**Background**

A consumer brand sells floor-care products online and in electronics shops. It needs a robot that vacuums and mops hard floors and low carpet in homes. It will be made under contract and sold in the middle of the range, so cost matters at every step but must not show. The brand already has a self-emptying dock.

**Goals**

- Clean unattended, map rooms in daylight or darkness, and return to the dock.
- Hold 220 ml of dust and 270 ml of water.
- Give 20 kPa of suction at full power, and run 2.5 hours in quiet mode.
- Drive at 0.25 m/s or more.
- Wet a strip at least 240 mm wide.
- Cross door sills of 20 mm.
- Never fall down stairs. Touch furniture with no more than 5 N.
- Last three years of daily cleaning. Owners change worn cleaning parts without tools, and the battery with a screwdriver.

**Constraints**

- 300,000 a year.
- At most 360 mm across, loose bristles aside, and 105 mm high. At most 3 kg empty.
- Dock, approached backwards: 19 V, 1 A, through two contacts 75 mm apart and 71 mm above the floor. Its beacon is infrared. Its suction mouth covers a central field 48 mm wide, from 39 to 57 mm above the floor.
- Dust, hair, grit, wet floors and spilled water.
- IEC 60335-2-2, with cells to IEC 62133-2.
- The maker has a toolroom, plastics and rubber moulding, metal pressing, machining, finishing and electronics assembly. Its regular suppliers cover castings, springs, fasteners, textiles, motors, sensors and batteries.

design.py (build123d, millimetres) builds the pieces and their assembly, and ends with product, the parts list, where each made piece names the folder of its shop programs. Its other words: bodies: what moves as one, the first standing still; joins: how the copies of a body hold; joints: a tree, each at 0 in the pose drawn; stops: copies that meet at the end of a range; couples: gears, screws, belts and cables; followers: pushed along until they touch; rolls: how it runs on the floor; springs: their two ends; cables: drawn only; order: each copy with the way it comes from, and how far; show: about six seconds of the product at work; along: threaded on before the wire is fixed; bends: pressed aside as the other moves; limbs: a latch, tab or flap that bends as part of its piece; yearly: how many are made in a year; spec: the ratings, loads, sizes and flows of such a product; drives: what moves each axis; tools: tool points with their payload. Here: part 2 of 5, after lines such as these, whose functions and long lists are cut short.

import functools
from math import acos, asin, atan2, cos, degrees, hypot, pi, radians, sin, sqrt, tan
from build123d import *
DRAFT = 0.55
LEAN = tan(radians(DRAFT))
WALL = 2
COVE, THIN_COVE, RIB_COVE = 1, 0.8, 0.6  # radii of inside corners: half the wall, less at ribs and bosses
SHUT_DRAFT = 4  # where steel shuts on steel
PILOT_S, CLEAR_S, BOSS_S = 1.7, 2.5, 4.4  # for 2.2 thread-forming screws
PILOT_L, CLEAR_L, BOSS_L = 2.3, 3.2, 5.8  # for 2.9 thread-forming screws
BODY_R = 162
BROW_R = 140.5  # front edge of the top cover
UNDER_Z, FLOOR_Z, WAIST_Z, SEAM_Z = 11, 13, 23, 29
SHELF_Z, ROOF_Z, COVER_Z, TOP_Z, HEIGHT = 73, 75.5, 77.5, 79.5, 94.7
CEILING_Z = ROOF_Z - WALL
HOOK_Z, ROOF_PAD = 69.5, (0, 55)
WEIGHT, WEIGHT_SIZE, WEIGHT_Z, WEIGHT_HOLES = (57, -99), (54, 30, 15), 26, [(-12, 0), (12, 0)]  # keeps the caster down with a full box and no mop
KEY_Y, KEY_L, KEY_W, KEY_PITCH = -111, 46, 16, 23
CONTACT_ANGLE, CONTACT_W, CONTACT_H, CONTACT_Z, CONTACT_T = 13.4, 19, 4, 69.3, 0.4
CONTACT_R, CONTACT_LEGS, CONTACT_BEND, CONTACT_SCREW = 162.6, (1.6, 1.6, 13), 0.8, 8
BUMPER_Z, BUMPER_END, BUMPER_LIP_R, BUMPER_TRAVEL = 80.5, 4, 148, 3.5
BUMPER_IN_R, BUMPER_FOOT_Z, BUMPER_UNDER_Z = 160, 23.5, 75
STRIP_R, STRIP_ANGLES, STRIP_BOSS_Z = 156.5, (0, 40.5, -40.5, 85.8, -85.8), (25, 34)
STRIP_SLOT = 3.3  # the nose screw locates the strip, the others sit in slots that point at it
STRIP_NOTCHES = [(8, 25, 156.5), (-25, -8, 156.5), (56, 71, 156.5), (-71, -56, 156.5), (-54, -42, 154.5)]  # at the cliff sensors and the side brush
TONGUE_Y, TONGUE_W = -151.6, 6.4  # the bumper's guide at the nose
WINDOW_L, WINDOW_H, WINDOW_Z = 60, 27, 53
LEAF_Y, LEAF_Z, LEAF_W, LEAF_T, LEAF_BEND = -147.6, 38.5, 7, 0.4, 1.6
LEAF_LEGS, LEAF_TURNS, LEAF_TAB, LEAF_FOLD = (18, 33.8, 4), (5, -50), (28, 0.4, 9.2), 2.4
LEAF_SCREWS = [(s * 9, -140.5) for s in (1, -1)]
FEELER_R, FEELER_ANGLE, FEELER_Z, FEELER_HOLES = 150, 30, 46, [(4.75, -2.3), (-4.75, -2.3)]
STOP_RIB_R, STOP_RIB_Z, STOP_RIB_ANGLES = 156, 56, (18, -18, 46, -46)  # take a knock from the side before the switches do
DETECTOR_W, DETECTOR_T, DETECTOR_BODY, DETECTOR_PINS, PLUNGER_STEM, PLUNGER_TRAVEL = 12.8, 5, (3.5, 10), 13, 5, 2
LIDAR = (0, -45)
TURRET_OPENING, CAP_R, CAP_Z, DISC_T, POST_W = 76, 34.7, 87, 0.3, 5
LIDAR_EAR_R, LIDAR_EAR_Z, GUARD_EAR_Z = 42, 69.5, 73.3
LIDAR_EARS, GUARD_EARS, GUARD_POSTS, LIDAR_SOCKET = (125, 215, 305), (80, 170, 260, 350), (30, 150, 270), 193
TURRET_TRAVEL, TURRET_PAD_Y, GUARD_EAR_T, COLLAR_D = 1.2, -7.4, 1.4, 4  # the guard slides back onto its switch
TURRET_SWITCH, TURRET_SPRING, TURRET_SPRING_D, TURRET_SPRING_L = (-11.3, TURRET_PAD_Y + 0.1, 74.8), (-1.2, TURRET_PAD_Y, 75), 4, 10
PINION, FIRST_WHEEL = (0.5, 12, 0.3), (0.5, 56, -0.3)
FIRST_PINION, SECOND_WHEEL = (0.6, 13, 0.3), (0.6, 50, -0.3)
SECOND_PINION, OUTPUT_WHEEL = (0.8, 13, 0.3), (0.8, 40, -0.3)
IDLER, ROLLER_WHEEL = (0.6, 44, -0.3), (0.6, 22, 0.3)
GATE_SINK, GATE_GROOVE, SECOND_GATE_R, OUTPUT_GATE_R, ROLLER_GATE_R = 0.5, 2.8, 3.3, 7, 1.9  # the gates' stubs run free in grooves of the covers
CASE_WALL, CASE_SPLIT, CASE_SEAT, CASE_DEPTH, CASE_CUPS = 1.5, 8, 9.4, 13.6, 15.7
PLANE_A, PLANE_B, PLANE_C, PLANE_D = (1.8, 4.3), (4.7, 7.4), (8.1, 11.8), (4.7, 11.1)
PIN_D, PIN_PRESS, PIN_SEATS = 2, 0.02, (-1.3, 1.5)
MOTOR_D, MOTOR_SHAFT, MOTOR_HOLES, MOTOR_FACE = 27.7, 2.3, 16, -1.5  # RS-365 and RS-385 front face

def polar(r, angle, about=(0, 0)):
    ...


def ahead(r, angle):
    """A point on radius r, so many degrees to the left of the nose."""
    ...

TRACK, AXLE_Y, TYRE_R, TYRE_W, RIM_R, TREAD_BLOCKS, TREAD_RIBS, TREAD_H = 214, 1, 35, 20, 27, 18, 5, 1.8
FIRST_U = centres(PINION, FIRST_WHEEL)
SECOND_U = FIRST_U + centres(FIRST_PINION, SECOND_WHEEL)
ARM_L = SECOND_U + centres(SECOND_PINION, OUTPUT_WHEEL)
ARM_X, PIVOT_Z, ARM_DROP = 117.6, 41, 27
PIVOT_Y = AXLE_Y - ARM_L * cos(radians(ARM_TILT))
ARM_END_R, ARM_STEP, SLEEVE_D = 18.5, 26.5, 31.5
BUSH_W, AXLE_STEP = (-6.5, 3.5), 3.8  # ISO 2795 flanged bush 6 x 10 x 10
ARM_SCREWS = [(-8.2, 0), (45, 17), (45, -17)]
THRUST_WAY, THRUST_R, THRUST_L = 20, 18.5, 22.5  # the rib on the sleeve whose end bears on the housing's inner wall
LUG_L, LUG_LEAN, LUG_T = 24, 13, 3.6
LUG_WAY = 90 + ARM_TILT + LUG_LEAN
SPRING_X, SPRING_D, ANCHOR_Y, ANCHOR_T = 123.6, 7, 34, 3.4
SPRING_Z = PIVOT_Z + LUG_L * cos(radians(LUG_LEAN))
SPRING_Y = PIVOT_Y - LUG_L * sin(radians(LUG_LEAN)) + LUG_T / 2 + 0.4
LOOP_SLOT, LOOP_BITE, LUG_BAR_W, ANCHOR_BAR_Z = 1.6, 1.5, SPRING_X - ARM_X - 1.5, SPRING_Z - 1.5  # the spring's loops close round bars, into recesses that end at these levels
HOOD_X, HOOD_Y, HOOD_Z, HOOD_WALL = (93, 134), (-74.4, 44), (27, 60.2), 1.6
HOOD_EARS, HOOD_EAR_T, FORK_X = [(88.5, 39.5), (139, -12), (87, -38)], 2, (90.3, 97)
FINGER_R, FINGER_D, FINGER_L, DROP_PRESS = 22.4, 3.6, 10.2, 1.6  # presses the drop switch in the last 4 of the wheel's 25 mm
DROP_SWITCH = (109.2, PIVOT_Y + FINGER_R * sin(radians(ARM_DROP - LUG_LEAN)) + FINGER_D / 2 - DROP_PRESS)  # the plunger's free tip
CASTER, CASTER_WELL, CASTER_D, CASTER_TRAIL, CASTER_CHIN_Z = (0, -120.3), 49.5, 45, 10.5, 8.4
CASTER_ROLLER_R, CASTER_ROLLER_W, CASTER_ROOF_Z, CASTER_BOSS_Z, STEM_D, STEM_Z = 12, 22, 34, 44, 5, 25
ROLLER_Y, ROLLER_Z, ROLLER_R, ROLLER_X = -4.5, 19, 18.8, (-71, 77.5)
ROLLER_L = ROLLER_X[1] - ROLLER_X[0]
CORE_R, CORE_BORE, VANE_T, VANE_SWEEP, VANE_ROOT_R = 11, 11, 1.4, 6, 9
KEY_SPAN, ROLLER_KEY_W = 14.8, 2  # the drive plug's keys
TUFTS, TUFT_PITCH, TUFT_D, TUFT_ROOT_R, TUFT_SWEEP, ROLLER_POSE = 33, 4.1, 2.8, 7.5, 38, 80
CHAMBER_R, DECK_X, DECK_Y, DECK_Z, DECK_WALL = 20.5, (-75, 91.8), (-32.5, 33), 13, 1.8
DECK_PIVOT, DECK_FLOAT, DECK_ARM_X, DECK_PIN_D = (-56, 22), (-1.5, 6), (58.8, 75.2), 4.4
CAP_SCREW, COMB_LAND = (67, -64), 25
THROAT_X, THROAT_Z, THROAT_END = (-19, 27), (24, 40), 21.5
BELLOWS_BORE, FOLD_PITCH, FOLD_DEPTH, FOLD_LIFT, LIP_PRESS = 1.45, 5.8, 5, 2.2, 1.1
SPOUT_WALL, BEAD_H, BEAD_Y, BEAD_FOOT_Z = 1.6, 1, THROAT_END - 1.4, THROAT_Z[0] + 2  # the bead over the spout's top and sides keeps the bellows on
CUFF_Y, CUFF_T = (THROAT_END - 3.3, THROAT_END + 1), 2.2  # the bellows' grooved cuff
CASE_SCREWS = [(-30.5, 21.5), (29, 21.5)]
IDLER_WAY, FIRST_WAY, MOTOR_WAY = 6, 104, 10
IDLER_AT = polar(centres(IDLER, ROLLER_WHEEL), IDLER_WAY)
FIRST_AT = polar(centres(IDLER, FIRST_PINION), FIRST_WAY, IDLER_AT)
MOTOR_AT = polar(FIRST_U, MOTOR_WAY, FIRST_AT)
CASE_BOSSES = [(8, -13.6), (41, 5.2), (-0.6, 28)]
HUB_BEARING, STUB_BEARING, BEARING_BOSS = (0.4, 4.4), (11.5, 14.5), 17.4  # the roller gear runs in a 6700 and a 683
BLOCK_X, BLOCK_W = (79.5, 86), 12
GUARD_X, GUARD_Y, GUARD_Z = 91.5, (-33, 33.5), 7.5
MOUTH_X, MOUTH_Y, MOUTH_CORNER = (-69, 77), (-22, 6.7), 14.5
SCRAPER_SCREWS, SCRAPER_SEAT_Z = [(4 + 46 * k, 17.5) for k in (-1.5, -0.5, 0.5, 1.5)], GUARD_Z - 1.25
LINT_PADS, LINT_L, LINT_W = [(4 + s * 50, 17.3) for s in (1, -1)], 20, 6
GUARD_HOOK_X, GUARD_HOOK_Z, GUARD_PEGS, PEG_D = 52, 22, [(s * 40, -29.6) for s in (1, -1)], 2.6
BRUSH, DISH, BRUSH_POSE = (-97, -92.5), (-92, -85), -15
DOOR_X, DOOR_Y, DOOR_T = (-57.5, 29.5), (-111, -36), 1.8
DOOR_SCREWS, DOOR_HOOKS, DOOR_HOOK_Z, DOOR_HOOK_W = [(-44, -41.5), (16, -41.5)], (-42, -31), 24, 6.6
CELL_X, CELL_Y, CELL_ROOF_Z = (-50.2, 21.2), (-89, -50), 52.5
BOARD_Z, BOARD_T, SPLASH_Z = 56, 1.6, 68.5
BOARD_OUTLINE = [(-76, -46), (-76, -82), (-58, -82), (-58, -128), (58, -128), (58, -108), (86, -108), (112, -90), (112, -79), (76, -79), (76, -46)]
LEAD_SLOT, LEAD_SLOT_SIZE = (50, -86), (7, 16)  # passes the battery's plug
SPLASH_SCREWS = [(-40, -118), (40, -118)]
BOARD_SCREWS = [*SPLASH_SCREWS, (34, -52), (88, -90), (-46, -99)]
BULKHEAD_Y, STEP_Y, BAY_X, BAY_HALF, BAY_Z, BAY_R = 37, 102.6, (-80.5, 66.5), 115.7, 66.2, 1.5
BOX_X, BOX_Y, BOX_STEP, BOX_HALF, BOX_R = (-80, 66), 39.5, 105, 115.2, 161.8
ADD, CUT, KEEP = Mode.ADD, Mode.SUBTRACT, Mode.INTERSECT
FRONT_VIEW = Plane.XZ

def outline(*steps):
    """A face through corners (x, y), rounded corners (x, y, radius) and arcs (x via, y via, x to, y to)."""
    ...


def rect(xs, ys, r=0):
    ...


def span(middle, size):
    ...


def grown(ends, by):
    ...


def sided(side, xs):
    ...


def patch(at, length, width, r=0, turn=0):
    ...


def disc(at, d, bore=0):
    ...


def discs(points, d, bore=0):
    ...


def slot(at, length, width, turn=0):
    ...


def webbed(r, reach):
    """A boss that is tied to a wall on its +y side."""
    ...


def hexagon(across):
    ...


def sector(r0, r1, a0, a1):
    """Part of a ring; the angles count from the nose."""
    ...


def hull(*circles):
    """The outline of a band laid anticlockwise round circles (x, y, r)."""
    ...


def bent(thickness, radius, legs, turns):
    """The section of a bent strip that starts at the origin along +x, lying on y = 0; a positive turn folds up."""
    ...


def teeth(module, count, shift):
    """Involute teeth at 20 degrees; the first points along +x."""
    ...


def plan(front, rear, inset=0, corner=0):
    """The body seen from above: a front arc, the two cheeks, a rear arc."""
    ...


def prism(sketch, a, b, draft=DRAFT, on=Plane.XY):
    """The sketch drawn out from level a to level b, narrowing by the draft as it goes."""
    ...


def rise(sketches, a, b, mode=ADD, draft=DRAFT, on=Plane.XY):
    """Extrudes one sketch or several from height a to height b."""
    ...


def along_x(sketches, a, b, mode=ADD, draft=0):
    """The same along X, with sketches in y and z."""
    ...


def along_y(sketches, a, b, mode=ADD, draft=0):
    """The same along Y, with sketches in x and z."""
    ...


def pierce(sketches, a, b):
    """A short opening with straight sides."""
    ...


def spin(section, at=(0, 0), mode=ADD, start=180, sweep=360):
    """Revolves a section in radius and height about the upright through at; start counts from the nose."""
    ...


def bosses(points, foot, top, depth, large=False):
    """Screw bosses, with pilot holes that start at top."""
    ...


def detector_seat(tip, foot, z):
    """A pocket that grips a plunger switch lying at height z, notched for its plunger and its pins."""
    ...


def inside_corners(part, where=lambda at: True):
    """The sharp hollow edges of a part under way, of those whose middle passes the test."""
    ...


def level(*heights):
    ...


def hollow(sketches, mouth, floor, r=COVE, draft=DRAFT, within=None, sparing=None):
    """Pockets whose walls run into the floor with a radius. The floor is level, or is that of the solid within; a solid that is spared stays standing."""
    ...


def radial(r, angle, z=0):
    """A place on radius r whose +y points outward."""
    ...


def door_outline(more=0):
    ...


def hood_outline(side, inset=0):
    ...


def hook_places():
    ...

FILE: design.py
def make_top_cover():
    with BuildPart() as cover:
        rise(plan(BROW_R, BODY_R - 0.5, 0.5, 3), COVER_Z, TOP_Z, draft=0)
        chamfer(cover.faces().sort_by(Axis.Z)[-1].edges(), 0.4)
        pierce([disc(LIDAR, TURRET_OPENING), slot((0, KEY_Y), KEY_L + 0.4, KEY_W + 0.4)], 70, 85)
        rise(disc(ROOF_PAD, 8.4), COVER_Z, COVER_Z + 0.6, CUT, 30)  # clears the stub of the top shell's gate
        hook = outline((-0.55, COVER_Z + 0.5), (0.6, COVER_Z + 0.5), (0.55, HOOK_Z + 0.15), (1.3, HOOK_Z - 0.45), (1.3, HOOK_Z - 0.8), (0.3, HOOK_Z - 2.8), (-0.3, HOOK_Z - 2.8))
        add([place * solid for place in hook_places() for solid in prism(hook, -4, 4, 0, FRONT_VIEW)])  # ramped, to be prised off
    return cover.part


def make_key_pad():
    with BuildPart() as pad:
        rise(slot((0, 0), KEY_L + 6, KEY_W + 6), ROOF_Z, COVER_Z, draft=0)
        rise(slot((0, 0), KEY_L, KEY_W), COVER_Z, TOP_Z, draft=0)
        rise(slot((0, 0), KEY_L - 4, KEY_W - 4), ROOF_Z, COVER_Z + 0.3, CUT, 10)
        rise(discs([(s * KEY_PITCH / 2, 0) for s in (1, -1)], 5.5), COVER_Z + 0.5, BOARD_Z + BOARD_T + 5.4, draft=2)  # plungers
    return pad.part


def make_charging_contact():
    """Lies on its long leg; +x points outward."""
    reach = CONTACT_LEGS[2] + CONTACT_BEND + CONTACT_T
    with BuildPart() as contact:
        along_y(Pos(-reach, 0) * bent(CONTACT_T, CONTACT_BEND, CONTACT_LEGS[::-1], (90, 90)), -CONTACT_W / 2, CONTACT_W / 2)
        pierce([disc((-CONTACT_SCREW, 0), CLEAR_S), *discs([(2.5 - reach, s * 6) for s in (1, -1)], 1.6)], -1, 1)  # screw and wire holes
    return contact.part


def door_hook_flanks(x):
    """A hook seen from the front: it tapers from its root."""
    half = lambda z: DOOR_HOOK_W / 2 - (z - UNDER_Z) * tan(radians(SHUT_DRAFT))
    return outline(*[(x + side * half(z), z) for side, z in ((-1, UNDER_Z), (1, UNDER_Z), (1, DOOR_HOOK_Z + 3), (-1, DOOR_HOOK_Z + 3))])


def make_battery_door():
    with BuildPart() as door:
        rise([door_outline(), rect((-20, -8), (-40, -34.5))], UNDER_Z, UNDER_Z + DOOR_T, draft=0)
        pierce(disc(CASTER, CASTER_WELL + 0.4), 9, 15)
        pierce(rect((-53.5, 26), (-91.5, -47), 2), 9, UNDER_Z + 0.3)  # field for the rating label
        rise(discs(DOOR_SCREWS, 6.6), UNDER_Z + 1, 15, draft=0)
        pierce(discs(DOOR_SCREWS, 4.8), 9, 13.2)
        pierce(discs(DOOR_SCREWS, CLEAR_S), 9, 16)
        rise([rect(grown(CELL_X, -4), span(sum(CELL_Y) / 2 + s * 9.3, 1.2)) for s in (1, -1)], UNDER_Z + 1, 13.6, draft=0)
        y, z = DOOR_Y[0], DOOR_HOOK_Z
        for x in DOOR_HOOKS:
            with BuildPart(mode=Mode.PRIVATE) as hook:
                along_x(outline((y, 12), (y + 1.3, 12), (y + 1.1, z + 2.6), (y + 0.4, z + 2.6), (y - 1.2, z + 0.5), (y - 1.2, z + 0.05), (y - 0.12, z + 0.05)), *span(x, DOOR_HOOK_W))
                along_y(door_hook_flanks(x), *span(y, 4), KEEP)
            add(hook.part)
    return door.part


def make_nose_weight():
    with BuildPart() as weight:
        rise(patch((0, 0), *WEIGHT_SIZE[:2]), 0, WEIGHT_SIZE[2], draft=0)
        pierce(discs(WEIGHT_HOLES, CLEAR_L), 0, WEIGHT_SIZE[2])
    return weight.part


def make_battery_pad():
    with BuildPart() as pad:
        rise(patch((0, 0), 56, 30, 3), 0, 2, draft=0)
    return pad.part


def make_main_board():
    with BuildPart() as board:
        rise(outline(*[(x, y, 2) for x, y in BOARD_OUTLINE]), 0, BOARD_T, draft=0)
        pierce([*discs(BOARD_SCREWS, 2.7), slot(LEAD_SLOT, *LEAD_SLOT_SIZE[::-1], 90)], -1, 3)
    return board.part


def make_splash_cover():
    """A roof on two cup feet, under the keys' opening."""
    top = BOARD_Z + BOARD_T
    with BuildPart() as cover:
        rise(rect((-46, 46), (-125, -101), 4), SPLASH_Z - 3, SPLASH_Z, draft=2)
        rise(rect((-44.8, 44.8), (-123.8, -102.2), 2.8), SPLASH_Z - 3, SPLASH_Z - 1.2, CUT, 2)
        rise(discs(SPLASH_SCREWS, 7.2), top, SPLASH_Z - 0.5, draft=-1)
        rise(discs(SPLASH_SCREWS, 4.8), top + 1.4, SPLASH_Z + 1, CUT, -1)
        pierce(discs(SPLASH_SCREWS, CLEAR_S), top - 1, top + 2)
        pierce(discs([(s * KEY_PITCH / 2, KEY_Y) for s in (1, -1)], 7), SPLASH_Z - 2, SPLASH_Z)
    return cover.part


# Bumper


def bumper_wall_r(z, inset=0):
    return BODY_R - inset - (z - BUMPER_FOOT_Z) * LEAN


def strip_screws():
    return [ahead(STRIP_R, a) for a in STRIP_ANGLES]


def bumper_ends():
    """What the slanted ends cut away, inside the outer wall."""
    return outline((-170, BUMPER_END), (-BUMPER_IN_R, BUMPER_END), (-BUMPER_LIP_R + 4, -9.5), (BUMPER_LIP_R - 4, -9.5), (BUMPER_IN_R, BUMPER_END), (170, BUMPER_END), (170, 40), (-170, 40))


def make_bumper():
    rim = bumper_wall_r(BUMPER_Z)
    with BuildPart() as bumper:
        section = outline((BUMPER_IN_R, BUMPER_FOOT_Z), (BODY_R, BUMPER_FOOT_Z), (rim, BUMPER_Z, 0.5), (rim - 1.6, BUMPER_Z), (155.5, 77.6, BUMPER_LIP_R, 76.4), (BUMPER_LIP_R, BUMPER_UNDER_Z), (bumper_wall_r(BUMPER_UNDER_Z, WALL), BUMPER_UNDER_Z, COVE))
        spin(section, start=-95, sweep=190)
        rise(bumper_ends(), 20, 90, CUT, -DRAFT)
        rise([outline((s * 150, -9), (s * 159.6, -9), (s * 160.5, 5), (s * 150, 5)) for s in (1, -1)], 20, BUMPER_UNDER_Z, CUT)
        spin(outline((161, 25.5), (162.8, 25.5), (162.75, 31.3), (161, 34)), start=-82, sweep=164)  # rub band
        along_y(slot((0, WINDOW_Z), WINDOW_L, WINDOW_H), -150, -170, CUT)
        rise([radial(STRIP_R, a) * webbed(3.2, 4.2) for a in STRIP_ANGLES[1:]], STRIP_BOSS_Z[1], STRIP_BOSS_Z[0])
        rise(rect(span(0, TONGUE_W), (-BUMPER_IN_R - 1, TONGUE_Y), 0.6), STRIP_BOSS_Z[1], STRIP_BOSS_Z[0])
        rise(discs(strip_screws(), PILOT_S + 0.2), *STRIP_BOSS_Z, CUT)  # pilot holes, wider in PC-ABS
        rise([sector(BUMPER_LIP_R + 1, BUMPER_LIP_R + 2.6, a - 2, a + 2) for a in (-68, -20, 20, 68)], BUMPER_UNDER_Z + 0.5, SHELF_Z + 0.05, draft=0)  # shoes on the shelf
        rise([sector(158.4, 160.6, *span(s * (FEELER_ANGLE - 2.7), 1.6)) for s in (1, -1)], BUMPER_UNDER_Z + 0.5, FEELER_Z - 2)  # ribs that press the switches
        rise([sector(STOP_RIB_R, 160.6, *span(a, 0.6)) for a in STOP_RIB_ANGLES], BUMPER_UNDER_Z + 0.5, STOP_RIB_Z)
    return bumper.part


def make_bumper_strip():
    nose, *others = strip_screws()
    with BuildPart() as cups:
        rise([disc(nose, 6.6), *discs(others, 7)], 18, STRIP_BOSS_Z[0], draft=0.8)
        spin(outline((149, 18.2), (155.5, 20.4), (161, 23.1), (161, 30), (149, 30)), mode=KEEP)
    with BuildPart() as strip:
        spin(outline((149, 17.3), (156, 19.6, BODY_R, 22.8), (BODY_R, BUMPER_FOOT_Z), (159, BUMPER_FOOT_Z), (155, 21.2, 149, 19)), start=-95, sweep=190)
        pierce(bumper_ends(), 10, 30)
        for a0, a1, r in STRIP_NOTCHES:
            pierce(outline(ahead(146, a0 - 1), (*ahead(r, a0 + 2), 3), (*ahead(r, (a0 + a1) / 2), *ahead(r, a1 - 2)), ahead(146, a1 + 1)), 10, 30)
        pierce(disc((0, CASTER[1] - BUMPER_TRAVEL), CASTER_WELL + 5), 10, 30)
        pierce(disc((BRUSH[0], BRUSH[1] - BUMPER_TRAVEL), 33.4), 10, 30)
        add(cups.part)
        rise([disc(nose, 4.6), *discs(others, 5)], 23, 10, CUT, -DRAFT)
        pierce([disc(nose, CLEAR_S), *[slot((x, y), STRIP_SLOT, CLEAR_S, degrees(atan2(y - nose[1], x))) for x, y in others]], 10, 26)
        rise([sector(149.4, 151, a - 1.5, a + 1.5) for a in (-74.5, -33, 33, 74.5)], 18.6, WAIST_Z - 0.3, draft=1)  # shoes under the ledge
    return strip.part


@functools.cache
def window_layer(inner, outer):
    """A layer of the bumper's wall between two depths."""
    with BuildPart() as layer:
        spin(outline(*[(bumper_wall_r(z, d), z) for z, d in ((30, inner), (30, outer), (75, outer), (75, inner))]), start=-30, sweep=60)
    return layer.part


def make_front_window():
    with BuildPart() as pane:
        along_y(slot((0, WINDOW_Z), WINDOW_L - 0.3, WINDOW_H - 0.3), -150, -170)
        add(window_layer(WALL + 0.5, 0), mode=KEEP)
    with BuildPart() as window:
        along_y(slot((0, WINDOW_Z), WINDOW_L + 6, WINDOW_H + 6), -150, -170)  # gluing flange
        add(window_layer(WALL + 1.2, WALL + 0.03), mode=KEEP)
        add(pane.part)
    return window.part

def make_leaf_spring():
    """Its middle lies in XY."""
    width, stand, foot = LEAF_TAB
    with BuildPart() as leaf:
        along_y(bent(LEAF_T, LEAF_BEND, LEAF_LEGS, LEAF_TURNS), -LEAF_W / 2, LEAF_W / 2)
        mirror(about=Plane.YZ)
        along_x(bent(LEAF_T, LEAF_FOLD, (LEAF_W / 2 + stand, foot), (-90,)), -width / 2, width / 2)
        along_y(discs([(x, LEAF_Y - y) for x, y in LEAF_SCREWS], CLEAR_S), LEAF_W / 2, 10, CUT)
    return leaf.part


# Lidar guard


def make_lidar_guard():
    top, foot, ear_top = HEIGHT - DISC_T, TOP_Z - 1, GUARD_EAR_Z + GUARD_EAR_T
    ears = [polar(LIDAR_EAR_R, a, (0, -TURRET_TRAVEL / 2)) for a in GUARD_EARS]
    with BuildPart() as posts:
        spin(outline((31.9, top - 1.5), (CAP_R - 2, top - 1.5), (CAP_R - 2, CAP_Z + 1), (CAP_R - 0.1, CAP_Z + 1), (36, foot - 0.5), (36, foot - 4), (32.2, foot - 4)))
        rise([patch(polar(35, a), 10, POST_W, turn=a) for a in GUARD_POSTS], top, foot - 5, KEEP)
    with BuildPart() as corners:  # the windows' rounded upper corners
        half, r = POST_W / 2 - 0.2, 2
        gusset = rect(span(0, 2 * (half + r)), (CAP_Z - r, CAP_Z + 0.5)) - discs([(s * (half + r + 0.3), CAP_Z - r - 0.3) for s in (1, -1)], 2 * r + 0.4)
        add([Rot(0, 0, a) * solid for a in GUARD_POSTS for solid in prism(gusset, 30, 36, 0, Plane.YZ)])
        rise(disc((0, 0), 2 * CAP_R - 0.3, 2 * CAP_R - 3.6), foot, top, KEEP, 0)
    with BuildPart() as guard:
        spin(outline((0, top - 1.8), (0, top), (CAP_R - 1.6, top), (CAP_R - 1.6, HEIGHT), (CAP_R - 0.7, HEIGHT, 0.4), (CAP_R, CAP_Z), (CAP_R - 1.9, CAP_Z), (CAP_R - 2.5, top - 1.8, THIN_COVE)))
        spin(outline((35.2, GUARD_EAR_Z), (36.7, GUARD_EAR_Z), (36.6, foot), (35.1, foot)))
        add([posts.part, corners.part])
        # Slotted ears, and the pad for the switch and the spring
        rise(discs(ears, 8.4), GUARD_EAR_Z, ear_top, draft=0)
        rise([patch(polar(38.5, a), 6, 5.6, turn=a) for a in GUARD_EARS], GUARD_EAR_Z, ear_top, draft=0)
        pierce([slot(at, COLLAR_D + TURRET_TRAVEL, COLLAR_D + 0.3, 90) for at in ears], 70, 76)
        rise(rect((TURRET_SWITCH[0] - 2.2, TURRET_SPRING[0] + 2.6), (30, TURRET_PAD_Y - LIDAR[1])) - disc((0, 0), 71.4), GUARD_EAR_Z, COVER_Z - 0.7)
    return guard.part


def make_turret_spring():
    with BuildPart() as spring:  # the room that its coils take
        rise(disc((0, 0), TURRET_SPRING_D, TURRET_SPRING_D - 0.7), 0, TURRET_SPRING_L, draft=0)
    return spring.part


def make_guard_disc():
    with BuildPart() as foil:
        rise(disc((0, 0), 2 * CAP_R - 3.6), 0, DISC_T, draft=0)
    return foil.part


# Gears, built on their case's floor.


def make_motor_pinion():
    with BuildPart() as pinion:
        rise(teeth(*PINION), PLANE_A[0] - 0.3, PLANE_A[1] + 0.1, draft=0)
        pierce(disc((0, 0), MOTOR_SHAFT - 0.06), 0, 6)
        chamfer(pinion.edges().filter_by(GeomType.CIRCLE).filter_by(lambda e: e.is_closed), 0.3)
    return pinion.part


def make_first_gear():
    with BuildPart() as gear:
        rise(teeth(*FIRST_WHEEL), *PLANE_A, draft=0)
        rise(teeth(*FIRST_PINION), PLANE_A[1], PLANE_B[1] + 0.2, draft=0)
        pierce(disc((0, 0), 22, 6), 0, PLANE_A[0] + 0.8)
        pierce(disc((0, 0), PIN_D + 0.12), 0, CASE_DEPTH)
    return gear.part


def make_second_gear():
    with BuildPart() as gear:
        rise(teeth(*SECOND_WHEEL), *PLANE_B, draft=0)
        rise(teeth(*SECOND_PINION), PLANE_B[1], PLANE_C[1], draft=0)
        pierce(disc((0, 0), 23, 8), 0, PLANE_B[0] + 0.9)
        pierce(disc((0, 0), PIN_D + 0.12), 0, CASE_DEPTH)
    return gear.part


def make_output_gear():
    with BuildPart() as gear:
        rise(teeth(*OUTPUT_WHEEL), *PLANE_C, draft=0)
        rise(disc((0, 0), 24), PLANE_C[0], PLANE_C[1] - 2, CUT, 2)
        rise(disc((0, 0), 9.8), PLANE_C[1] - 1, AXLE_STEP)
        pierce(disc((0, 0), 4.92), 0, CASE_DEPTH)
    return gear.part


def make_roller_first_gear():
    with BuildPart() as gear:
        rise(teeth(*FIRST_WHEEL), *PLANE_A, draft=0)
        rise(teeth(*FIRST_PINION), PLANE_A[1], PLANE_D[1] + 0.2, draft=0)
        pierce(disc((0, 0), 22), 0, PLANE_A[0] + 0.8)
        pierce(disc((0, 0), PIN_D + 0.12), 0, CASE_DEPTH)
    return gear.part


def make_idler_gear():
    with BuildPart() as gear:
        rise(teeth(*IDLER), *PLANE_D, draft=0)
        hollow(disc((0, 0), 21, 5.6), PLANE_D[0], PLANE_D[1] - 2, THIN_COVE)
        pierce(disc((0, 0), PIN_D + 0.12), 0, CASE_DEPTH)
    return gear.part


def make_roller_gear():
    with BuildPart() as gear:
        rise(teeth(*ROLLER_WHEEL), *PLANE_D, draft=0)
        spin(outline((0, MOTOR_FACE), (4.7, MOTOR_FACE), (4.85, HUB_BEARING[0]), (5.02, HUB_BEARING[0] + 0.3), (5.02, HUB_BEARING[1]), (5.5, HUB_BEARING[1]), (5.5, PLANE_D[0]), (0, PLANE_D[0])))
        spin(outline((0, PLANE_D[1]), (2, PLANE_D[1]), (2, STUB_BEARING[0]), (1.52, STUB_BEARING[0]), (1.52, STUB_BEARING[1] - 0.3), (1.2, STUB_BEARING[1]), (0, STUB_BEARING[1])))
        rise(patch((0, 0), 5.3, 5.3, 0.5), MOTOR_FACE, PLANE_D[1] - 2, CUT)
    return gear.part


# Wheel module. The arm lies along X from its pivot, with its axle along Z


def arm_outline(inset=0):
    return hull(*[(u, v, r - inset) for u, v, r in ((0, -7, 6), (FIRST_U, 0, 16.4), (ARM_L, 0, ARM_END_R), (FIRST_U, 0, 16.4), (0, 7, 6))])


def arm_recess(inset):
    """The deep part of the cover, over the last pair of gears."""
    return arm_outline(inset) & rect((ARM_STEP + inset, 90), (-30, 30))


def motor_screws(at=(0, 0), way=0):
    return [polar(MOTOR_HOLES / 2, way + turn, at) for turn in (90, 270)]


def lug_recess(side=1):
    """Takes the tip of the spring's front loop."""
    return Rot(0, 0, side * LUG_WAY) * patch((LUG_L, side * LUG_T / 2), LOOP_SLOT, 2 * LOOP_BITE, 0.5)


def anchor_recess(side=1):
    """Takes the tip of the spring's rear loop."""
    return patch((side * SPRING_X, ANCHOR_Y + ANCHOR_T), LOOP_SLOT, 2 * LOOP_BITE, 0.5)


def make_left_wheel_arm():
    with BuildPart() as arm:
        rise([arm_outline(), *discs(ARM_SCREWS, 6.8)], 0, CASE_SPLIT)
        rise(Rot(0, 0, LUG_WAY) * rect((10, LUG_L + 4), span(0, LUG_T)), 0, CASE_SPLIT)  # spring lug
        rise(disc(polar(FINGER_R, LUG_WAY), FINGER_D), 0, -FINGER_L)  # finger for the drop switch
        hollow(arm_outline(CASE_WALL), CASE_SPLIT, CASE_WALL, THIN_COVE)
        bosses(ARM_SCREWS, 1, CASE_SPLIT, CASE_SPLIT - CASE_WALL)
        rise(patch(polar(LUG_L, LUG_WAY), 2, LUG_T + 2, turn=LUG_WAY), CASE_SPLIT, SPRING_X - ARM_X + 0.5, CUT, 0)  # notch for the spring's hook
        rise(lug_recess(), LUG_BAR_W, -FINGER_L, CUT, -DRAFT)
        # Motor sleeve, which is also the inner pivot, and its thrust rib
        rise(disc((0, 0), SLEEVE_D), 0, -27, draft=0.6)
        rise(Rot(0, 0, THRUST_WAY) * rect((MOTOR_D / 2, THRUST_R), span(0, WALL)), 0, -THRUST_L)
        fillet(inside_corners(arm, lambda at: abs(at.Z + THRUST_L / 2) < 1), RIB_COVE)
        rise(disc((0, 0), SLEEVE_D), 0, CASE_WALL, draft=0)
        rise(disc((0, 0), MOTOR_D + 0.2), MOTOR_FACE, -28, CUT, -0.6)
        rise(disc((0, 0), 10.3), CASE_SPLIT, MOTOR_FACE, CUT)
        pierce(discs(motor_screws(), 2.8), -3, 2)
        # Seats of the gear pins and of the axle's bush
        rise(disc((FIRST_U, 0), 5), CASE_WALL, PLANE_A[0] - 0.1, draft=0)
        rise(disc((SECOND_U, 0), 5.4), CASE_WALL, PLANE_B[0] - 0.1, draft=0)
        rise(disc((FIRST_U, 0), 5), 0, PIN_SEATS[0] - 0.9)
        for u, seat in zip((FIRST_U, SECOND_U), PIN_SEATS):
            pierce(disc((u, 0), PIN_D - PIN_PRESS), seat, PLANE_B[0])
        rise(disc((ARM_L, 0), 14.4), 0, BUSH_W[0] + 0.3)
        fillet(inside_corners(arm, lambda at: level(0, CASE_WALL)(at) and at.X > FIRST_U + 5 and abs(at.Y) < 8), THIN_COVE)
        pierce(disc((ARM_L, 0), 9.95), -11, 2)
    return arm.part


def make_right_wheel_arm():
    with BuildPart() as arm:
        add(make_left_wheel_arm().mirror(Plane.XZ))
    return arm.part


def gear_lid(shape, inner, screws):
    """The cup that closes a gear case, with sunk seats for its screws."""
    rise([shape, *discs(screws, 6.8)], CASE_SPLIT, CASE_DEPTH)
    hollow(inner, CASE_SPLIT, CASE_DEPTH - CASE_WALL, THIN_COVE)
    rise(discs(screws, 6.6), CASE_DEPTH - 1, CASE_SPLIT, draft=0)
    pierce(discs(screws, 4.6), CASE_SEAT, CASE_DEPTH)
    pierce(discs(screws, CLEAR_S), CASE_SPLIT, CASE_DEPTH)


def make_wheel_gear_cover():
    inside = CASE_DEPTH - CASE_WALL
    with BuildPart() as cover:
        gear_lid(arm_outline(), arm_recess(CASE_WALL), ARM_SCREWS)
        for u, r in ((SECOND_U, SECOND_GATE_R), (ARM_L, OUTPUT_GATE_R)):  # grooves for the gears' gate stubs
            rise(disc((u, 0), 2 * r + GATE_GROOVE, 2 * r - GATE_GROOVE), inside, inside + GATE_SINK, CUT, 20)
        rise(rect((-30, ARM_STEP), (-30, 30)), CASE_DEPTH, CASE_SEAT, CUT)
        # Outer seats of the gear pins, with room for a pin that is 0.5 long
        rise(disc((FIRST_U, 0), 5.4), CASE_SEAT, CASE_DEPTH - 1)
        pierce(disc((FIRST_U, 0), PIN_D + 0.05), 0, CASE_DEPTH - 2)
        pierce(disc((SECOND_U, 0), PIN_D + 0.05), 0, CASE_DEPTH)
        rise(disc((0, 0), 7.6), CASE_SEAT, CASE_DEPTH)
        pierce(disc((0, 0), 4.2), CASE_SPLIT, CASE_DEPTH)
    return cover.part


def make_wheel_axle():
    with BuildPart() as axle:
        spin(outline((0, -17.1), (2.96, -17.1), (2.96, AXLE_STEP - 0.5), (2.5, AXLE_STEP), (2.5, PLANE_C[1] - 0.6), (2.2, PLANE_C[1] - 0.3), (0, PLANE_C[1] - 0.3)))
        rise(hexagon(9), -17.1, -20.1, draft=0)
    return axle.part


TYRE_MID = TRACK / 2 - ARM_X


def make_wheel_hub():
    a, b = span(TYRE_MID, TYRE_W)
    with BuildPart() as hub:
        spin(outline((2.93, a), (7.2, a), (7.3, a + 1.5, THIN_COVE), (RIM_R - 2, a + 1.5, THIN_COVE), (RIM_R - 1.9, a), (RIM_R, a), (RIM_R + 0.1, TYRE_MID), (RIM_R, b), (RIM_R - 1.7, b), (RIM_R - 2, a + 3.5, COVE), (7.3, a + 3.5), (5.6, a + 5.5), (5.5, BUSH_W[0] - 0.3), (3.25, BUSH_W[0] - 0.3), (3.15, -10.5), (2.93, -10.8)))
        rise([Rot(0, 0, 60 * k) * rect((5, RIM_R - 1), span(0, 1.4)) for k in range(6)], a + 3, a + 8.5)
        fillet(inside_corners(hub, level(a + 3.5)), COVE / 2)
        rise(hexagon(9.1), a, -17.1, CUT)
    return hub.part


def make_tyre():
    pitch, base = 360 / TREAD_BLOCKS, TYRE_R - TREAD_H
    rib_pitch = 0.68 * pitch / TREAD_RIBS
    with BuildPart() as tyre:
        for side in (1, -1):
            steps = []
            for k in range(TREAD_BLOCKS):
                a = (k + (side < 0) / 2) * pitch
                steps += [polar(base, a - 0.36 * pitch)]
                for rib in range(TREAD_RIBS):
                    middle = a + (rib - (TREAD_RIBS - 1) / 2) * rib_pitch
                    steps += [polar(TYRE_R - 0.35, middle - rib_pitch / 2)] * (rib > 0) + [polar(TYRE_R, middle - 0.3 * rib_pitch), (*polar(TYRE_R, middle), *polar(TYRE_R, middle + 0.3 * rib_pitch))]
                steps += [polar(base, a + 0.36 * pitch)]
            face = TYRE_MID + side * TYRE_W / 2
            rise(outline(*steps), TYRE_MID, face, draft=0.6)
            hooks = outline((29, -2.6), (31.8, -2.6), (31.8, 2.6), (30.4, 2.6), (30.4, -1.2), (29, -1.2))
            rise([Rot(0, 0, k * pitch) * hooks for k in range(TREAD_BLOCKS)], face, face - side * 2.5, CUT, 0)
        a, b = span(TYRE_MID, TYRE_W)
        spin(outline((0, a), (RIM_R, a), (RIM_R + 0.1, TYRE_MID), (RIM_R, b), (0, b)), mode=CUT)
        spin(outline((TYRE_R - 0.7, TYRE_MID), (TYRE_R + 0.3, TYRE_MID - 1.2), (TYRE_R + 0.3, TYRE_MID + 1.2)), mode=CUT)  # centre groove, shallow enough to strip from the mould
    return tyre.part


def arm_stop_y():
    """Where the lug's rear face meets the roof when the wheel has dropped."""
    lean = radians(ARM_DROP - LUG_LEAN)
    return PIVOT_Y + (HOOD_Z[1] - PIVOT_Z) * tan(lean) + LUG_T / 2 / cos(lean)


def sleeve_fork():
    """The opening that straddles the motor's sleeve."""
    r, foot = SLEEVE_D / 2, HOOD_Z[0]
    mouth = r + 0.2
    return outline((PIVOT_Y - mouth, foot), (PIVOT_Y + mouth, foot), (PIVOT_Y + r, PIVOT_Z), (PIVOT_Y, PIVOT_Z + r, PIVOT_Y - r, PIVOT_Z))


def make_left_wheel_housing():
    foot, roof = HOOD_Z
    with BuildPart() as hump:
        along_x(disc((AXLE_Y, TYRE_R), 2 * (TYRE_R + 1.4 + HOOD_WALL)), 90, 125)
        rise(rect((HOOD_X[0] + 0.3, 119.8), (-50, 50)), roof - 1, CEILING_Z, KEEP)
    with BuildPart() as room:
        along_x(disc((AXLE_Y, TYRE_R), 2 * (TYRE_R + 1.4)), 90, 125)
        rise(rect((HOOD_X[0] + 2, 118.2), (-50, 50)), roof - 3, CEILING_Z, KEEP)
        fillet(room.edges().filter_by(GeomType.ELLIPSE), THIN_COVE)
    with BuildPart() as housing:
        rise(hood_outline(1), foot, roof)
        add(hump.part)
        fillet(inside_corners(housing, lambda at: at.X > TRACK / 2 + TYRE_W / 2), THIN_COVE)
        rise([slot((x + (2.5 if x < HOOD_X[0] else -2.5), y), 12.4, 7.4) for x, y in HOOD_EARS], foot, foot + HOOD_EAR_T, draft=0)
        rise(rect((HOOD_X[1] - 1, HOOD_X[1] + 2.4), span(PIVOT_Y, 8)), foot, PIVOT_Z + 4)
        hollow(hood_outline(1, HOOD_WALL), foot, roof - HOOD_WALL, THIN_COVE)
        add(room.part, mode=CUT)
        pierce(discs(HOOD_EARS, CLEAR_L), foot, foot + 3)
        # Pivots: a fork over the motor sleeve and a hole for the pin
        along_x(sleeve_fork(), *FORK_X, CUT)
        along_x(disc((PIVOT_Y, PIVOT_Z), 3.95), 130, 140, CUT)
        # Slot for the spring lug, whose end is the lower stop; the upper stop; the spring's anchor
        pierce(rect((ARM_X - 1, ARM_X + CASE_SPLIT + 0.5), (PIVOT_Y - 9, arm_stop_y())), roof - 3, roof + 1)
        rise(rect((120.5, 125.6), span(AXLE_Y + 1.5, 2)), roof - 1, TYRE_R + ARM_END_R)
        rise(rect(span(SPRING_X, 8.6), (ANCHOR_Y, ANCHOR_Y + ANCHOR_T)), roof - 1, SPRING_Z + 4)
        fillet(inside_corners(housing, lambda at: level(roof)(at) and at.Y > ANCHOR_Y - 1), THIN_COVE)
        rise(rect(span(SPRING_X, LOOP_SLOT), (ANCHOR_Y - 1, ANCHOR_Y + 5)), SPRING_Z + 5, SPRING_Z + 1.5, CUT, 0)
        rise(anchor_recess(), ANCHOR_BAR_Z, roof - 3, CUT, -DRAFT)
        # Seat of the drop switch, and the slot that lets the arm's finger through as the housing goes on
        detector_seat(DROP_SWITCH, roof - 0.5, roof + DETECTOR_T / 2)
        pierce(rect((ARM_X - FINGER_L - 0.5, ARM_X), span(PIVOT_Y - FINGER_R * sin(radians(LUG_LEAN)), FINGER_D + 1.2)), roof - 3, roof + 1)
    return housing.part


def make_right_wheel_housing():
    with BuildPart() as housing:
        add(make_left_wheel_housing().mirror(Plane.YZ))
    return housing.part


def make_suspension_spring():
    with BuildPart() as spring:  # the room that it takes between lug and anchor; its hooks reach on round them
        rise(disc((0, 0), SPRING_D, SPRING_D - 1.8), 0, ANCHOR_Y - SPRING_Y, draft=0)
    return spring.part


# Caster


def caster_dome(inset):
    with BuildPart() as dome:
        rise(disc((0, 0), CASTER_D - 2 * inset), CASTER_ROOF_Z - 0.6, 0)
        with Locations(Pos(0, 9, 46) * Rot(90, 0, 0)):
            Sphere(40 - inset, mode=KEEP)
    return dome.part


def caster_pocket(more=0):
    """The roller's room, open below and behind."""
    r, half = CASTER_ROLLER_R + 1 + more, CASTER_ROLLER_W / 2 + 0.4 + more
    with BuildPart() as pocket:
        along_x(outline((CASTER_TRAIL - r - 0.2, 0), (30, 0), (30, CASTER_ROLLER_R + r), (CASTER_TRAIL, CASTER_ROLLER_R + r), (*polar(r, 135, (CASTER_TRAIL, CASTER_ROLLER_R)), CASTER_TRAIL - r, CASTER_ROLLER_R)), -20, 20)
        rise(rect((-half - 0.1, half + 0.1), (-30, 40)), 0, 30, KEEP)
        fillet(pocket.edges().filter_by(lambda e: abs((e @ 0.5).X) > half - 1 and (e @ 0.5).Z > 1 and (e @ 0.5).Y < 29), THIN_COVE + more)
    return pocket.part


def make_caster_shell():
    with BuildPart() as room:
        add(caster_dome(1.8))
        rise(disc((0, 0), 8), CASTER_ROOF_Z, 9, CUT, -DRAFT)
        rise(disc((0, 0), 4.5), STEM_Z + 1, 15)
        add(caster_pocket(1.8), mode=CUT)
        rise(rect((-17.4, 17.4), span(CASTER_TRAIL, 6.4)), 0, CASTER_ROLLER_R + 3.3, CUT)
    with BuildPart() as shell:
        add(caster_dome(0))
        add([room.part, caster_pocket()], mode=CUT)
        fillet(inside_corners(shell, lambda at: at.Z > STEM_Z and at.Y > CASTER_D / 3), THIN_COVE)
        fillet(inside_corners(shell, lambda at: at.Z < STEM_Z and at.Y < 8 and hypot(at.X, at.Y) > CASTER_D / 2 - 2.5), COVE)
        fillet(inside_corners(shell, lambda at: at.Z < STEM_Z + 1 and 3.5 < hypot(at.X, at.Y) < 4.5 and at.Z > CASTER_ROLLER_R + 1), THIN_COVE)
        pierce(disc((0, 0), CASTER_D), 0, CASTER_CHIN_Z)
        y, z = CASTER_TRAIL, CASTER_ROLLER_R
        along_x(outline((y - 2.2, 0), (y + 2.2, 0), (y + 1.8, z - 3), (y + 1.3, z - 1.4), (y + 1.5, z), (y, z + 1.5, y - 1.5, z), (y - 1.3, z - 1.4), (y - 1.8, z - 3)), -15.3, 15.3, CUT)
        pierce(disc((0, 0), STEM_D - 0.06), STEM_Z, CASTER_ROOF_Z)
        rise(disc((0, 0), STEM_D + 0.4), CASTER_ROOF_Z, STEM_Z + 5.5, CUT, 2)
    return shell.part


def make_caster_roller():
    r, half = CASTER_ROLLER_R, CASTER_ROLLER_W / 2
    with BuildPart() as roller:
        spin(outline((1.6, -5), (1.7, -half), (3.4, -half), (3.7, -1.2), (r - 2.8, -1.2), (r - 2.7, -half), (r - 1.7, -half), (r, 0, r - 1.7, half), (r - 2.7, half), (r - 2.8, 1.2), (3.7, 1.2), (3.4, half), (1.7, half), (1.6, 5)))
    return roller.part


def make_caster_stem():
    r, groove = STEM_D / 2, CASTER_BOSS_Z + 0.1
    with BuildPart() as stem:  # grooved for a DIN 6799 clip, size 4
        spin(outline((0, STEM_Z), (r - 0.3, STEM_Z), (r, STEM_Z + 0.3), (r, groove), (2, groove), (2, groove + 0.75), (r, groove + 0.75), (r, groove + 2.4), (r - 0.3, groove + 2.7), (0, groove + 2.7)))
    return stem.part


# Brush deck


def arch(r, foot):
    return outline((ROLLER_Y - r - 0.1, foot), (ROLLER_Y + r + 0.1, foot), (ROLLER_Y + r, ROLLER_Z), (ROLLER_Y, ROLLER_Z + r, ROLLER_Y - r, ROLLER_Z))


def throat(more=0):
    return rect(grown(THROAT_X, more), grown(THROAT_Z, more), 2 + more)


def make_brush_deck():
    flange, (py, pz), (x0, x1) = DECK_Z + DECK_WALL, DECK_PIVOT, DECK_X
    with BuildPart() as chamber:
        land = outline(*[polar(r, a, (ROLLER_Y, ROLLER_Z)) for r, a in ((CHAMBER_R, 180), (CHAMBER_R, 180 - COMB_LAND), (2 * CHAMBER_R, 180 - COMB_LAND))])  # the comb stands on a flat
        along_x(arch(CHAMBER_R, DECK_Z - 1) - land, x0, x1)
        rise(rect(grown(DECK_X, -DECK_WALL), (-40, 40)), DECK_Z - 1, 45, KEEP)
        fillet(chamber.edges().filter_by(lambda e: (e @ 0.5).Z > DECK_Z and abs((e % 0.5).X) < 0.5), THIN_COVE)
    with BuildPart() as fittings:
        rise([rect(span(4 + 9 * k, 1.6), (ROLLER_Y - 22, ROLLER_Y - ROLLER_R - 0.3)) for k in range(-7, 8)], ROLLER_Z - 4, 30, draft=-DRAFT)  # hair comb
        rise([rect((83, x1 - 1), span(ROLLER_Y + s * (BLOCK_W / 2 + 1.1), 1.8)) for s in (1, -1)], DECK_Z + 1, 41, draft=-0.6)
        rise(rect((83, x1 - 1), span(ROLLER_Y, 1.8)), ROLLER_Z + BLOCK_W / 2, 41, draft=-DRAFT)
        along_x(arch(CHAMBER_R + 1, DECK_Z), x0, x1, KEEP)
    with BuildSketch() as section:
        add([arch(CHAMBER_R + DECK_WALL, DECK_Z), rect(DECK_Y, (DECK_Z, flange))])
        fillet(section.vertices().filter_by(lambda v: abs(v.Y - flange) < 0.01 and DECK_Y[0] + 1 < v.X < DECK_Y[1] - 1), THIN_COVE)
    with BuildPart() as bead:
        along_y(throat(SPOUT_WALL + BEAD_H), THROAT_END, BEAD_Y - 1)
        rise(rect(DECK_X, (BEAD_Y, DECK_Y[1])), BEAD_FOOT_Z, 45, KEEP)
    with BuildPart() as spout:
        along_y(throat(SPOUT_WALL), THROAT_END, ROLLER_Y, draft=-0.5)
        rise(rect(grown(THROAT_X, SPOUT_WALL + 0.1), DECK_Y), DECK_Z, 45, KEEP)
        add(bead.part)
    with BuildPart() as deck:
        along_x(section.sketch, x0, x1)
        rise(rect((x0 - 5, x1), (-40, 40)), DECK_Z, 45, KEEP)
        rise(rect(DECK_X, DECK_Y), DECK_Z, flange, draft=0)
        add(spout.part)
        rise([rect((x0, x0 + 10), span(y, BOSS_S)) for y, z in CASE_SCREWS], flange, CASE_SCREWS[0][1] + 2.5)
        for side in (1, -1):
            inner, outer = DECK_ARM_X
            rise(rect(sided(side, (inner - 3, inner)), (py - 3.5, ROLLER_Y - CHAMBER_R - 0.5)), 16, pz + 2.2)
            rise(rect(sided(side, (inner - 3, inner)), (DECK_Y[0], ROLLER_Y - CHAMBER_R - 0.5)), flange, 16, draft=0)
            rise(rect(sided(side, (outer, outer + 2)), (py - 3.5, -41.6)), 16, pz + 2.2)
            along_x([disc(DECK_PIVOT, DECK_PIN_D - 0.1), rect((-45, -41.6), (16, 19))], side * (inner - 1), side * (outer + 1))  # pivot and the latch's bar
            rise(rect(span(side * GUARD_HOOK_X, 14), (DECK_Y[1] - 1.8, DECK_Y[1])), flange, GUARD_HOOK_Z)
            pierce(rect(span(side * GUARD_HOOK_X, 10), (DECK_Y[1] - 5.2, DECK_Y[1] - 1.8)), DECK_Z, flange)
        pierce(discs(GUARD_PEGS, PEG_D + 0.2), DECK_Z, flange)
        add(chamber.part, mode=CUT)
        add(fittings.part)
        fillet(inside_corners(deck, lambda at: at.X > x1 - DECK_WALL - 0.5 and at.Z > DECK_Z + 2), THIN_COVE / 2)
        along_y(throat(), THROAT_END, ROLLER_Y, CUT, 0.5)
        along_x(arch(BEARING_BOSS / 2 + 0.2, DECK_Z), x0, x0 + 3, CUT)
        along_x(discs(CASE_SCREWS, PILOT_S), x0, x0 + 8.8, CUT)
    return deck.part


def make_pivot_cap():
    with BuildPart() as cap:
        rise(outline((-7.8, 3.5, 1), (-3.5, -3.5, 2), (3.5, -3.5, 2), (7.8, 3.5, 1), (7.8, 12.5, 1), (-7.8, 12.5, 1)), 0, 2, draft=0)
        pierce(disc((0, 0), CLEAR_S), 0, 2)
    return cap.part


def case_outline(inset=0):
    """Round the roller's gears; +x is up and +y to the rear."""
    return hull((0, 0, 9.3 - inset), (*IDLER_AT, 15.6 - inset), (*MOTOR_AT, 12.6 - inset), (*FIRST_AT, 16.4 - inset))


def case_ears():
    return [(z - ROLLER_Z, y - ROLLER_Y) for y, z in CASE_SCREWS]


def make_roller_gear_case():
    with BuildPart() as case:
        rise([case_outline(), *discs(CASE_BOSSES, 6.8)], 0, CASE_SPLIT)
        rise(hull((*case_ears()[0], 3.5), (14, -6, 4), (14, 20, 4), (*case_ears()[1], 3.5)), 0, CASE_WALL, draft=0)
        rise(case_outline(CASE_WALL), CASE_SPLIT, CASE_WALL, CUT)
        bosses(CASE_BOSSES, 1, CASE_SPLIT, CASE_SPLIT - CASE_WALL)
        rise(disc(MOTOR_AT, 23), 0, MOTOR_FACE, draft=0)
        pierce([disc(MOTOR_AT, 10.1), *discs(motor_screws(MOTOR_AT, MOTOR_WAY), 2.8), *discs(case_ears(), CLEAR_S)], -3, 2)
        # Seats of the gear pins, whose knurled ends are pressed in flush, and of the 6700 bearing
        rise(disc(FIRST_AT, 5.4), CASE_WALL, PLANE_A[0] + 0.7, draft=0)
        rise(disc(IDLER_AT, 4.8), CASE_WALL, PLANE_D[0] - 0.1)
        pierce(discs([FIRST_AT, IDLER_AT], PIN_D - PIN_PRESS), 0, PLANE_D[0])
        rise(disc((0, 0), BEARING_BOSS), 0, HUB_BEARING[1])
        rise(disc((0, 0), BEARING_BOSS), 0, -1, draft=0)
        pierce(disc((0, 0), 14.95), HUB_BEARING[0], PLANE_D[0])
        pierce(disc((0, 0), 13.2), -1, HUB_BEARING[0])
    return case.part


def make_roller_gear_cover():
    inside = CASE_DEPTH - CASE_WALL
    with BuildPart() as cover:
        gear_lid(case_outline(), case_outline(CASE_WALL), CASE_BOSSES)
        # Cups for the gear pins and the 683 bearing
        rise(discs([FIRST_AT, IDLER_AT], 5.4) + [disc((0, 0), 9.8)], CASE_DEPTH, CASE_CUPS, draft=0)
        rise(disc(FIRST_AT, 9, 2 * ROLLER_GATE_R + GATE_GROOVE), inside, PLANE_D[1] + 0.3, draft=0)  # the first gear's gate stub runs free inside this ring
        rise(disc(IDLER_AT, 5.4), inside, PLANE_D[1] + 0.1, draft=0)
        rise(disc((0, 0), 9.8), inside, STUB_BEARING[0], draft=0)
        pierce([*discs([FIRST_AT, IDLER_AT], PIN_D + 0.05), disc((0, 0), 5.4)], 0, CASE_CUPS - 0.8)
        pierce(disc((0, 0), 6.95), 0, STUB_BEARING[1])
    return cover.part


# Roller. Its axis is X; the vanes stand along Z and the tufts along Y


def vee(x):
    """1 in the roller's middle, -1 at its ends."""
    return cos(2 * pi * x / (ROLLER_L + 10))


def vane_outline(thickness):
    half = ROLLER_L / 2 - 3
    with BuildSketch() as sketch:
        with BuildLine():
            upper, lower = (Spline([(x, VANE_SWEEP * vee(x) + s * thickness / 2) for x in (half * k / 6 for k in range(-6, 7))]) for s in (1, -1))
            Line(upper @ 0, lower @ 0)
            Line(upper @ 1, lower @ 1)
        make_face()
    return sketch.sketch


def make_roller_vane():
    """Moulded onto the core as a second shot. Its ends are cut back to pass the corners of the guard's mouth."""
    end, full = ROLLER_L / 2, ROLLER_L / 2 - MOUTH_CORNER - 3.5
    with BuildPart() as vane:
        loft([Plane.XY.offset(z) * vane_outline(t) for z, t in ((0, VANE_T), (CORE_R, VANE_T), (ROLLER_R + 1, VANE_T - 0.2))], ruled=True)
        revolve(outline((-end, VANE_ROOT_R), (end, VANE_ROOT_R), (end, 11.7), (end - 7.5, 11.7), (full, ROLLER_R), (-full, ROLLER_R), (7.5 - end, 11.7), (-end, 11.7)), Axis.X, mode=KEEP)
    return vane.part


def tuft_places(which=range(TUFTS)):
    """Each tuft's place on the roller; +z points outward from the axis."""
    xs = [(k - (TUFTS - 1) / 2) * TUFT_PITCH for k in which]
    return [Pos(x, 0, 0) * Rot(row - TUFT_SWEEP * vee(x), 0, 0) * Pos(0, 0, TUFT_ROOT_R) for row in (90, 270) for x in xs]


@functools.cache
def roller_core_blank():
    half = ROLLER_L / 2
    with BuildPart() as core:
        along_x(disc((0, 0), 2 * CORE_R), -half, half)
        for side in (1, -1):
            along_x(disc((0, 0), CORE_BORE + 1.4), side * half, side * 1.2, CUT, 0.55)
        along_x(patch((0, 0), KEY_SPAN + 0.4, ROLLER_KEY_W + 0.2), -half, 6.5 - half, CUT)  # keyways
        groove = make_roller_vane()
        add([groove, Rot(180, 0, 0) * groove], mode=CUT)
    return core.part


def make_roller_core():
    with BuildPart() as hole:
        spin(outline((0, -0.3 * TUFT_D), (TUFT_D / 2, 0), (TUFT_D / 2, 5), (0, 5)))
    with BuildPart() as core:
        add(roller_core_blank())
        add([place * hole.part for place in tuft_places()], mode=CUT)
    return core.part


def roller_plug():
    """A flange against hair, and a spigot for the core's bore."""
    r = CORE_BORE / 2 + 0.73
    spin(outline((0, 0), (r - 2, 0), (r - 1.8, -9), (r - 0.4, -9), (r - 0.08, -8.4), (r, 0), (11.6, 0), (11.6, 1.5), (0, 1.5)))


def make_roller_drive_plug():
    with BuildPart() as plug:
        roller_plug()
        rise([rect(span(0, ROLLER_KEY_W), sided(s, (CORE_BORE / 2, KEY_SPAN / 2))) for s in (1, -1)], 0, -6)
        rise(patch((0, 0), 5, 5, 0.6), 1.5, 6)
        rise(disc((0, 0), 2.2), 0, 4.5, CUT)
    return plug.part


def make_roller_idle_plug():
    with BuildPart() as plug:
        roller_plug()
        rise(disc((0, 0), 5.6), 0, -8)
        rise(disc((0, 0), 4.7), 1.5, 2.8, draft=0)
        pierce(disc((0, 0), 2.94), -7, 3)
    return plug.part


def make_bearing_block():
    length = BLOCK_X[1] - BLOCK_X[0]
    with BuildPart() as block:  # seat for a 683 bearing
        rise(patch((0, 0), BLOCK_W, BLOCK_W, 2.5), length, 0)
        pierce(disc((0, 0), 6.95), 0, 4)
        pierce(disc((0, 0), 5.4), 0, length - 1.2)
    return block.part

def guard_section(lift, low):
    """The guard's underside from front to rear; low is the skid round the mouth."""
    skid = [(-27, 8.6), (-18, 5.3), (9, 5.3), (13, GUARD_Z)] if low else [(-22, GUARD_Z)]
    line = [(GUARD_Y[0] - 2, 11.6), *([(-27.4, 9.2)] if low else []), *skid, (22.5, GUARD_Z), (25.5, 9.5), (GUARD_Y[1] + 2, 9.5)]
    return outline(*[(y, z + lift) for y, z in line], (GUARD_Y[1] + 2, 30), (GUARD_Y[0] - 2, 30))


def guard_body(lift, inset, top):
    with BuildPart() as body:
        along_x(guard_section(lift, False), -100, 100)
        along_x(guard_section(lift, True), MOUTH_X[0] - 6 + inset, MOUTH_X[1] + 4.3 - inset)
        rise(rect(span(0, 2 * (GUARD_X - inset)), grown(GUARD_Y, -inset), 2.5 - inset), top, 0, KEEP)
    return body.part


def mouth_outline(more=0):
    (x0, x1), y0, c = grown(MOUTH_X, more), MOUTH_Y[0] - more, MOUTH_CORNER
    return outline((x0, 12.5 + more), (x0, y0 + c), (x0 + c, y0), (x1 - c, y0), (x1, y0 + c), (x1, 12.5 + more))


def guard_latch():
    """A hairpin spring with a finger tab and a barb."""
    y = GUARD_Y[0]
    return outline((y + 1, 11.3), (y + 1, 12.9), (y - 0.1, 12.9), (y - 0.1, 25), (y - 4.15, 29.05, y - 8.2, 25), (y - 8.2, 22.2), (y - 9.3, 19.6), (y - 9.3, 19.05), (y - 8.2, 19.05), (y - 8.2, 13), (y - 13, 13), (y - 13, 11.3),
                   (y - 6.9, 11.3), (y - 6.9, 25), (y - 4.15, 27.75, y - 1.4, 25), (y - 1.4, 11.3))


def guard_latch_width(side, outer):
    """A latch seen from the front; its inner end has draft."""
    inner = DECK_ARM_X[0] + 0.8
    return outline((side * inner, 10), (side * outer, 10), (side * outer, 32), (side * (inner + 0.25), 32))


def make_brush_guard():
    with BuildPart() as latches:
        along_x(guard_latch(), -GUARD_X, GUARD_X)
        along_y([guard_latch_width(side, DECK_ARM_X[1] - 0.8) for side in (1, -1)], -60, 0, KEEP)
    with BuildPart() as guard:
        add(guard_body(0, 0, DECK_Z))
        add(guard_body(1.7, 1.6, DECK_Z + 1), mode=CUT)
        pierce(mouth_outline(), 0, 20)
        rise(discs(SCRAPER_SCREWS, BOSS_S), DECK_Z - 0.1, GUARD_Z + 1, draft=-DRAFT)
        rise(discs(SCRAPER_SCREWS, 3.2), GUARD_Z, SCRAPER_SEAT_Z, draft=0)  # collars on which the screws seat
        pierce(discs(SCRAPER_SCREWS, PILOT_S), SCRAPER_SEAT_Z, DECK_Z)
        add(latches.part)
        # Pegs that stand in the deck, so that the guard can't slide forward off its hooks
        rise([Pos(*at) * Rot(0, 0, 180) * webbed(PEG_D / 2 + 0.1, 2.4) for at in GUARD_PEGS], DECK_Z, 11.4, draft=0)
        rise(discs(GUARD_PEGS, PEG_D), DECK_Z, DECK_Z + 2.4, draft=4)
        for side in (1, -1):
            y = DECK_Y[1] - 1.9  # rear hooks
            along_x(outline((y - 1.5, 10.5), (y + 1.2, 10.5), (y + 1.2, DECK_Z), (y, DECK_Z), (y, GUARD_HOOK_Z + 0.05), (y + 0.85, GUARD_HOOK_Z + 0.05), (y + 0.85, GUARD_HOOK_Z + 0.6), (y - 0.5, GUARD_HOOK_Z + 2.6), (y - 1.3, GUARD_HOOK_Z + 2.6)), *span(side * GUARD_HOOK_X, 9))
        # Rest and end stop of the bearing block
        rise(rect((BLOCK_X[1] - 2.4, BLOCK_X[1] + 0.3), span(ROLLER_Y, 9)), ROLLER_Z - BLOCK_W / 2 - 0.1, GUARD_Z + 1, draft=0)
        rise(rect((BLOCK_X[1] + 0.2, BLOCK_X[1] + 1.9), span(ROLLER_Y, 9)), ROLLER_Z - 1, GUARD_Z + 1, draft=-DRAFT)
    return guard.part


def make_scraper():
    y = MOUTH_Y[1]
    with BuildPart() as scraper:
        along_x(outline((22, GUARD_Z), (13.2, GUARD_Z), (y, 2.4), (y, 1.4), (y + 0.6, 1.4), (13.6, GUARD_Z - 1.4), (22, GUARD_Z - 1.4)), MOUTH_X[0] + 0.2, MOUTH_X[1] - 0.2)
        pierce(discs(SCRAPER_SCREWS, 3.3) + [patch(at, LINT_L + 0.4, LINT_W + 0.4) for at in LINT_PADS], 5, 9)
    return scraper.part


def make_lint_pad():
    with BuildPart() as pad:
        rise(patch((0, 0), LINT_L, LINT_W, 0.6), 0, 2, draft=0)
    return pad.part


def bellows_rings():
    """Its bore, as y, growth over the throat and lift: a lap stretched onto the deck, two folds that stand clear of the deck's flange, a neck."""
    y = THROAT_END + 0.5
    folds = [(y + k * FOLD_PITCH / 2, BELLOWS_BORE + FOLD_DEPTH * (k % 2), FOLD_LIFT * (k % 2)) for k in range(5)]
    return [(CUFF_Y[0], BELLOWS_BORE, 0), *folds, (BULKHEAD_Y + 1.4, BELLOWS_BORE, 0)]


def bellows_skin(rings, out=0, up=0):
    with BuildPart() as skin:
        loft([FRONT_VIEW.offset(-y) * Pos(0, lift + up) * throat(more + out) for y, more, lift in rings], ruled=True)
    return skin.part


def lip_rings():
    return [(BULKHEAD_Y + 1.4, BELLOWS_BORE, 0), (BOX_Y + LIP_PRESS, BELLOWS_BORE + 2.2, 0)]
